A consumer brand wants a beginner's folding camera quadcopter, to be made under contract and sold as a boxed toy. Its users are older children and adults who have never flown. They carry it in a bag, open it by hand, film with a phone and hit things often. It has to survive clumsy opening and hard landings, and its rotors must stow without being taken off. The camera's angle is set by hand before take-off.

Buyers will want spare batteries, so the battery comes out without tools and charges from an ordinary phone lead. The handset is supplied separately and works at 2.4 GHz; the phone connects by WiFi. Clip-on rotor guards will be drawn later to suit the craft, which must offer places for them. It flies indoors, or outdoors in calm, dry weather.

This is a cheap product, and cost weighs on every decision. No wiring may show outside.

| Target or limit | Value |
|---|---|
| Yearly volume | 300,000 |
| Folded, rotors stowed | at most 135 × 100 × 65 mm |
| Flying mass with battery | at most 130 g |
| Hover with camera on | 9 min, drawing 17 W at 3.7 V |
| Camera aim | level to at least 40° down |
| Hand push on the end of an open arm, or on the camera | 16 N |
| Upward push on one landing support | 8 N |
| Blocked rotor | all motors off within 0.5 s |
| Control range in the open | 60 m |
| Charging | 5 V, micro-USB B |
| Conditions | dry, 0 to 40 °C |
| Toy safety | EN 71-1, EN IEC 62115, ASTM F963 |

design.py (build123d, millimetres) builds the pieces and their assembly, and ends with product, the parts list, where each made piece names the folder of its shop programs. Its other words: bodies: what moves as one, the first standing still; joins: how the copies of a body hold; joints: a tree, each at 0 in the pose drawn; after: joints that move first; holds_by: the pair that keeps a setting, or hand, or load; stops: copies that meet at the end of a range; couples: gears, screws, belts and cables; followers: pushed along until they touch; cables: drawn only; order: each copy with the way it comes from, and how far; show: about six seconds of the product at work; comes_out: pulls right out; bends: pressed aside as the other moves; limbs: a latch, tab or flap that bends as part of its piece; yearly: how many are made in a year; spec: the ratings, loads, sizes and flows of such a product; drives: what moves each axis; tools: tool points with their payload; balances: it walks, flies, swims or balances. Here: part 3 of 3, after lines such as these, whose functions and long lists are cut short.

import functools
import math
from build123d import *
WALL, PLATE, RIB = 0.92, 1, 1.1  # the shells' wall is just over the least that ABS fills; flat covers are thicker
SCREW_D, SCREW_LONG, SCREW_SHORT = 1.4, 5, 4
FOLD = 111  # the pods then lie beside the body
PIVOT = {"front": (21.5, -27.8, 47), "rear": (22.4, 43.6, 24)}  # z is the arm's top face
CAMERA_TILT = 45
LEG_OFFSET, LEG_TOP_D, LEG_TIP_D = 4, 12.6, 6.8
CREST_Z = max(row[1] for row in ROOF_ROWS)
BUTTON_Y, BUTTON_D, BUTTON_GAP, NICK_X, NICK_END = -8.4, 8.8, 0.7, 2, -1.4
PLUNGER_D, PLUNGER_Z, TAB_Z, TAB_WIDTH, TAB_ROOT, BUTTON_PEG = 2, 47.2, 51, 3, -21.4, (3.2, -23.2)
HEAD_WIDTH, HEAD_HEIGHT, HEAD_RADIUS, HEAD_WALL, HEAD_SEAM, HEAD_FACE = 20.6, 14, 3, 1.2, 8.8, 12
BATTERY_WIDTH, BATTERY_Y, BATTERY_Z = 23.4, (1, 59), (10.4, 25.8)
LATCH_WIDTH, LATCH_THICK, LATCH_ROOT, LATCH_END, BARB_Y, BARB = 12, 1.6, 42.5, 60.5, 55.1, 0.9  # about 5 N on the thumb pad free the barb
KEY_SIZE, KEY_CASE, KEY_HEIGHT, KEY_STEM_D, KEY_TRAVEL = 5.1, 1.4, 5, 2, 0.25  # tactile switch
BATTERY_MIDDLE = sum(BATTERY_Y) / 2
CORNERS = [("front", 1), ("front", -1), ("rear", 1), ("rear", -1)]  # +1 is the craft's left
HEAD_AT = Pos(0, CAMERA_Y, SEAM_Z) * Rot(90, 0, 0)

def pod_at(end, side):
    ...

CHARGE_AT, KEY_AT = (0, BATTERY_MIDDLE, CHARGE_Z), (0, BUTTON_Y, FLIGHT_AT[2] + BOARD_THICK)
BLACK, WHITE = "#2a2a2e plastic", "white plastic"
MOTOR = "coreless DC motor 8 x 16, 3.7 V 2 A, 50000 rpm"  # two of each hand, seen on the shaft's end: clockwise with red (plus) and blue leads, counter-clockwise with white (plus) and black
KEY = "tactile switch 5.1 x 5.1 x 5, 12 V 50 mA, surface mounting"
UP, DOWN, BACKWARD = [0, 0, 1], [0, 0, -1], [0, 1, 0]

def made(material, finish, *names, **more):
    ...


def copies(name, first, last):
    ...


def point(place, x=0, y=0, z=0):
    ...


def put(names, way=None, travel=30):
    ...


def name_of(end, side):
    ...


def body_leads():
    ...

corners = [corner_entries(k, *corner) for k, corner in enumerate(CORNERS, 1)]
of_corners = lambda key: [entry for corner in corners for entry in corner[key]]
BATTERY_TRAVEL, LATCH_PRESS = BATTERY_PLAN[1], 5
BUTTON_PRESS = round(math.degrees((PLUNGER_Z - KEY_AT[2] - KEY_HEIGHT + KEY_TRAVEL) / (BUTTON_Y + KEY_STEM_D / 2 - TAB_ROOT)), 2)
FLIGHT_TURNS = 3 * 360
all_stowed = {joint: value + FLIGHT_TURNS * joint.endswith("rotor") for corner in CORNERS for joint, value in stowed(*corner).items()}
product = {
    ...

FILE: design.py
    "pieces": {
        **made("ABS", BLACK, "Frame", "Top shell", "Belly cover", set=True),
        **made("ABS", BLACK, "Camera hood", "Camera shell", "Camera face", "Front left arm", "Front right arm", "Rear left arm", "Rear right arm",
               "Front arm cover", "Rear arm cover", "Power button", "Hub", "Hub cap", "Battery tray", "Battery lid"),
        **made("PP", BLACK, "Blade A", "Blade B"),
        **made("PC", "#1c2430 clear plastic", "Nose lens"),
        **made("PC", "#5b8fd6 plastic", "Light window"),  # milky blue, lit through by the flight board's status lamp
        **made("acetal (POM)", WHITE, "Detent spring", flexible=True),
        **made("acetal (POM)", WHITE, "Pinion"),
        **made("PA6", WHITE, "Crown gear"),
        **made("bolt steel 23MnB4", "nickel", "Rotor shaft"),
        **made("sintered bronze", "bronze", "Bush"),
        **made("FR4", "green", "Flight board", "Camera board", "Charge board"),
        **made("rubber EPDM", "black rubber", "Motor pad"),
        **made("foam", "black foam", "Barometer foam", "Friction pad"),
        "Motor": {"bought": MOTOR, "material": "steel", "finish": "nickel", "grams": 3.4},
        "Motor shaft": {"bought": MOTOR, "material": "steel", "finish": "steel", "grams": 0.08},
        "Camera module": {"bought": "camera module OV2640 with lens and 24-way flat cable, 2.8 V", "material": "PC", "finish": "#30286e plastic", "grams": 0.6},
        "Power key": {"bought": KEY, "material": "PA6", "finish": "nickel", "grams": 0.06},
        "Key stem": {"bought": KEY, "material": "PA6", "finish": "black plastic", "grams": 0.02},
        "Nose lamp": {"bought": "LED 3", "finish": "clear"},  # white, with its leads cropped
        "Cell": {"bought": "lithium polymer pouch cell 852050, 3.7 V 850 mAh 15C, with 10k thermistor on leads", "finish": "aluminium", "grams": 17},
        "Battery plug": {"bought": "two-blade battery plug 10 A, panel mounting", "material": "PA6", "finish": "black plastic", "grams": 0.4},
        "Battery socket": {"bought": "two-blade battery socket 10 A, surface mounting", "material": "PA6", "finish": "black plastic", "grams": 0.3},
        **{name: {"bought": f"TAPPING {SCREW_D}x{SCREW_LONG}", "finish": "blackened steel"} for name in ("Arm screw", "Belly screw", "Shell screw", "Camera screw")},
        **{name: {"bought": f"TAPPING {SCREW_D}x{SCREW_SHORT}", "finish": "blackened steel"} for name in ("Hub screw", "Board screw")}},
    "bodies": {
        "body": ["Frame-1"],
        "key": ["Key stem-1"],
        "camera": ["Camera shell-1", "Camera face-1", "Camera module-1", *copies("Camera screw", 1, 2)],
        "battery": ["Battery tray-1", "Battery lid-1", "Cell-1", "Charge board-1", "Battery socket-1"],
        **{name: members for corner in corners for name, members in corner["bodies"].items()}},
    "joins": [
        *of_corners("joins"),
        ["Top shell-1", "Light window-1", "stake"], ["Top shell-1", "Power button-1", "stake"],
        # Pads and foam are self-adhesive, and the cell lies on double-sided tape
        ["Friction pad-1", "Camera hood-1", "glue"], ["Barometer foam-1", "Top shell-1", "glue"], ["Cell-1", "Battery tray-1", "glue"],
        ["Battery lid-1", "Battery tray-1", "weld"],  # ultrasonic; the ridge that melts in the seam is left off
        ["Battery socket-1", "Charge board-1", "solder"], ["Power key-1", "Flight board-1", "solder"]],
    "joints": [
        *of_corners("joints"),
        {"name": "camera tilt", "type": "hinge", "on": "body", "moves": "camera", "at": point(HEAD_AT), "axis": [1, 0, 0], "range": [0, CAMERA_TILT], "holds_by": ["Friction pad-1", "Camera shell-1"]},
        {"name": "power key", "type": "slide", "on": "body", "moves": "key", "at": list(KEY_AT), "axis": DOWN, "range": [0, KEY_TRAVEL]},
        {"name": "battery", "type": "slide", "on": "body", "moves": "battery", "at": [0, BATTERY_MIDDLE, BATTERY_Z[0]], "axis": BACKWARD, "range": [0, BATTERY_TRAVEL],
         "comes_out": True, "after": {"latch": LATCH_PRESS}, "holds_by": ["Battery lid-1", "Frame-1"]}],
    "limbs": [{"name": "latch", "of": "Battery lid-1", "box": [[-LATCH_WIDTH / 2 - 0.3, LATCH_ROOT, BATTERY_Z[1] - LATCH_THICK - 0.2], [LATCH_WIDTH / 2 + 0.3, LATCH_END + 1, BATTERY_Z[1] + 2]],
               "at": [0, LATCH_ROOT, BATTERY_Z[1] - LATCH_THICK / 2], "axis": [-1, 0, 0], "range": [0, LATCH_PRESS]},
              {"name": "power button", "of": "Power button-1", "box": [[-BUTTON_D, TAB_ROOT + 0.1, PLUNGER_Z - 1], [BUTTON_D, BUTTON_Y + BUTTON_D, CREST_Z + 1]],
               "at": [0, TAB_ROOT + 0.1, TAB_Z + WALL / 2], "axis": [-1, 0, 0], "range": [0, BUTTON_PRESS]}],
    "stops": [
        *of_corners("stops"),
        {"joint": "camera tilt", "at": 0, "between": ["Camera face-1", "Camera hood-1"]},
        {"joint": "camera tilt", "at": CAMERA_TILT, "between": ["Camera shell-1", "Camera hood-1"]},
        {"joint": "battery", "at": 0, "between": ["Battery lid-1", "Frame-1"]}],
    "followers": [{"joint": "power key", "between": ["Key stem-1", "power button"], "toward": -1}],
    "couples": of_corners("couples"),
    "bends": of_corners("bends"),
    "drives": of_corners("drives"),
    "balances": True,  # it flies
    "tools": [{"on": "Camera module-1", "at": point(HEAD_AT, z=HEAD_FACE), "payload_kg": 0}],
    # Rails: VBAT, 3.7 V, 4.6 A in hover and 7.5 A at peak, from the cell through the charge board's 12 A fuse and protection, the battery plug and two 0.33 mm2 leads to the flight board.
    #        2.8 V, 60 mA, from the flight board's regulator, for controller, radio, inertial sensor and barometer, all on that board with the power key.
    #        4 V, 300 mA, from the flight board's step-up converter, whatever the cell's sag, to the camera board's 3.3, 2.8 and 1.2 V regulators. VBUS, 5 V, from the micro-USB socket to the charger.
    # Motors: 1.1 A in hover and 1.8 A at peak, each on its own power MOSFET, flyback diode and 20 milliohm shunt, by two leads through its arm's journal to a keyed plug.
    #        A blocked motor draws 7 A: the controller reads its shunt and cuts all four after 0.2 s over 4 A.
    # Nose lamps: 15 mA each, switched by one transistor, on two-way plugs. Camera board: switched supply and serial lines on a four-way plug.
    # Image sensor: flat cable to the camera board. The cell's thermistor: two leads to the charger.
    # Stop: the power key pulls the controller's reset pin, so that every gate falls to its pull-down whatever the firmware does, and the craft restarts
    #        into standby; a lost link stops the motors too, and pulling the battery isolates.
    # The leads go in with their motors, lamps and boards; a motor's contacts snap into their housing once through the journal. Plug housings and solder joints are left off
    "cables": [*of_corners("cables"), *body_leads()],
    "order": [
        *of_corners("order"),
        {"group": "camera head", "steps": [put("Camera face-1"), put("Camera module-1", BACKWARD, 12), put("Camera shell-1", BACKWARD, 20), put(copies("Camera screw", 1, 2), BACKWARD, 20)]},
        {"group": "hood", "steps": [put("Camera hood-1"), put("Friction pad-1", DOWN, 15)]},
        {"group": "nose lights", "steps": [put("Nose lens-1"), put(copies("Nose lamp", 1, 2), BACKWARD, 10)]},
        {"group": "top", "steps": [put("Top shell-1"), put(["Light window-1", "Power button-1", "Barometer foam-1"], DOWN, 22)]},
        {"group": "flight board", "steps": [put("Flight board-1"), put(["Power key-1", "Key stem-1"], UP, 10)]},
        {"group": "charger", "steps": [put("Charge board-1"), put("Battery socket-1", UP, 10)]},
        {"group": "battery", "steps": [put("Battery tray-1"), put("Cell-1", UP, 20), put("@charger", UP, 10), put("Battery lid-1", UP, 10)]},
        put("Belly cover-1"), put("Camera board-1", UP, 20), put(copies("Board screw", 5, 6), UP, 20),
        put("@camera head", UP, 20), put("@hood", UP, 20), put(copies("Belly screw", 1, 2), DOWN, 20),
        put("Battery plug-1", UP, 10), put(copies("Detent spring", 3, 4), UP, 15), put("@rear left arm", UP), put("@rear right arm", UP),
        put("Frame-1", UP), put(copies("Belly screw", 3, 6), DOWN, 20),
        put("@flight board", UP, 10), put(copies("Board screw", 1, 4), UP, 10),
        put(copies("Detent spring", 1, 2), UP, 10), put("@front left arm", UP), put("@front right arm", UP), put("@nose lights", UP, 15),
        put("@top", UP), put(copies("Shell screw", 1, 4), DOWN, 35), put("@battery", BACKWARD, BATTERY_TRAVEL + 5)],
    "show": [
        {"move": {"power button": BUTTON_PRESS}, "seconds": 0.2},
        {"move": {"power button": 0}, "seconds": 0.2},
        {"light": True, "seconds": 0.2},
        {"move": {**{f"{name_of(*corner)} rotor": FLIGHT_TURNS for corner in CORNERS}, "camera tilt": CAMERA_TILT}, "seconds": 2.5, "steady": True},
        {"move": {**all_stowed, "camera tilt": 0}, "seconds": 1},
        {"move": {f"{name_of('rear', side)} fold": FOLD for side in (1, -1)}, "seconds": 1.2},
        {"move": {f"{name_of('front', side)} fold": FOLD for side in (1, -1)}, "seconds": 1.2}],
    "spec": {"grams": 100, "volts": 3.7, "watts": 17, "run_hours": 0.15,
             "loads": [  # a hand opens each arm against its stop; a landing loads a leg until the belly meets the floor
                 {"joint": "front left fold", "newtons": 16}, {"joint": "rear left fold", "newtons": 16}, {"joint": "camera tilt", "newtons": 16},
                 {"on": "Front arm cover-1", "newtons": 8, "way": UP, "at": point(pod_at("front", 1), LEG_OFFSET, 0, -PIVOT["front"][2])}]}}
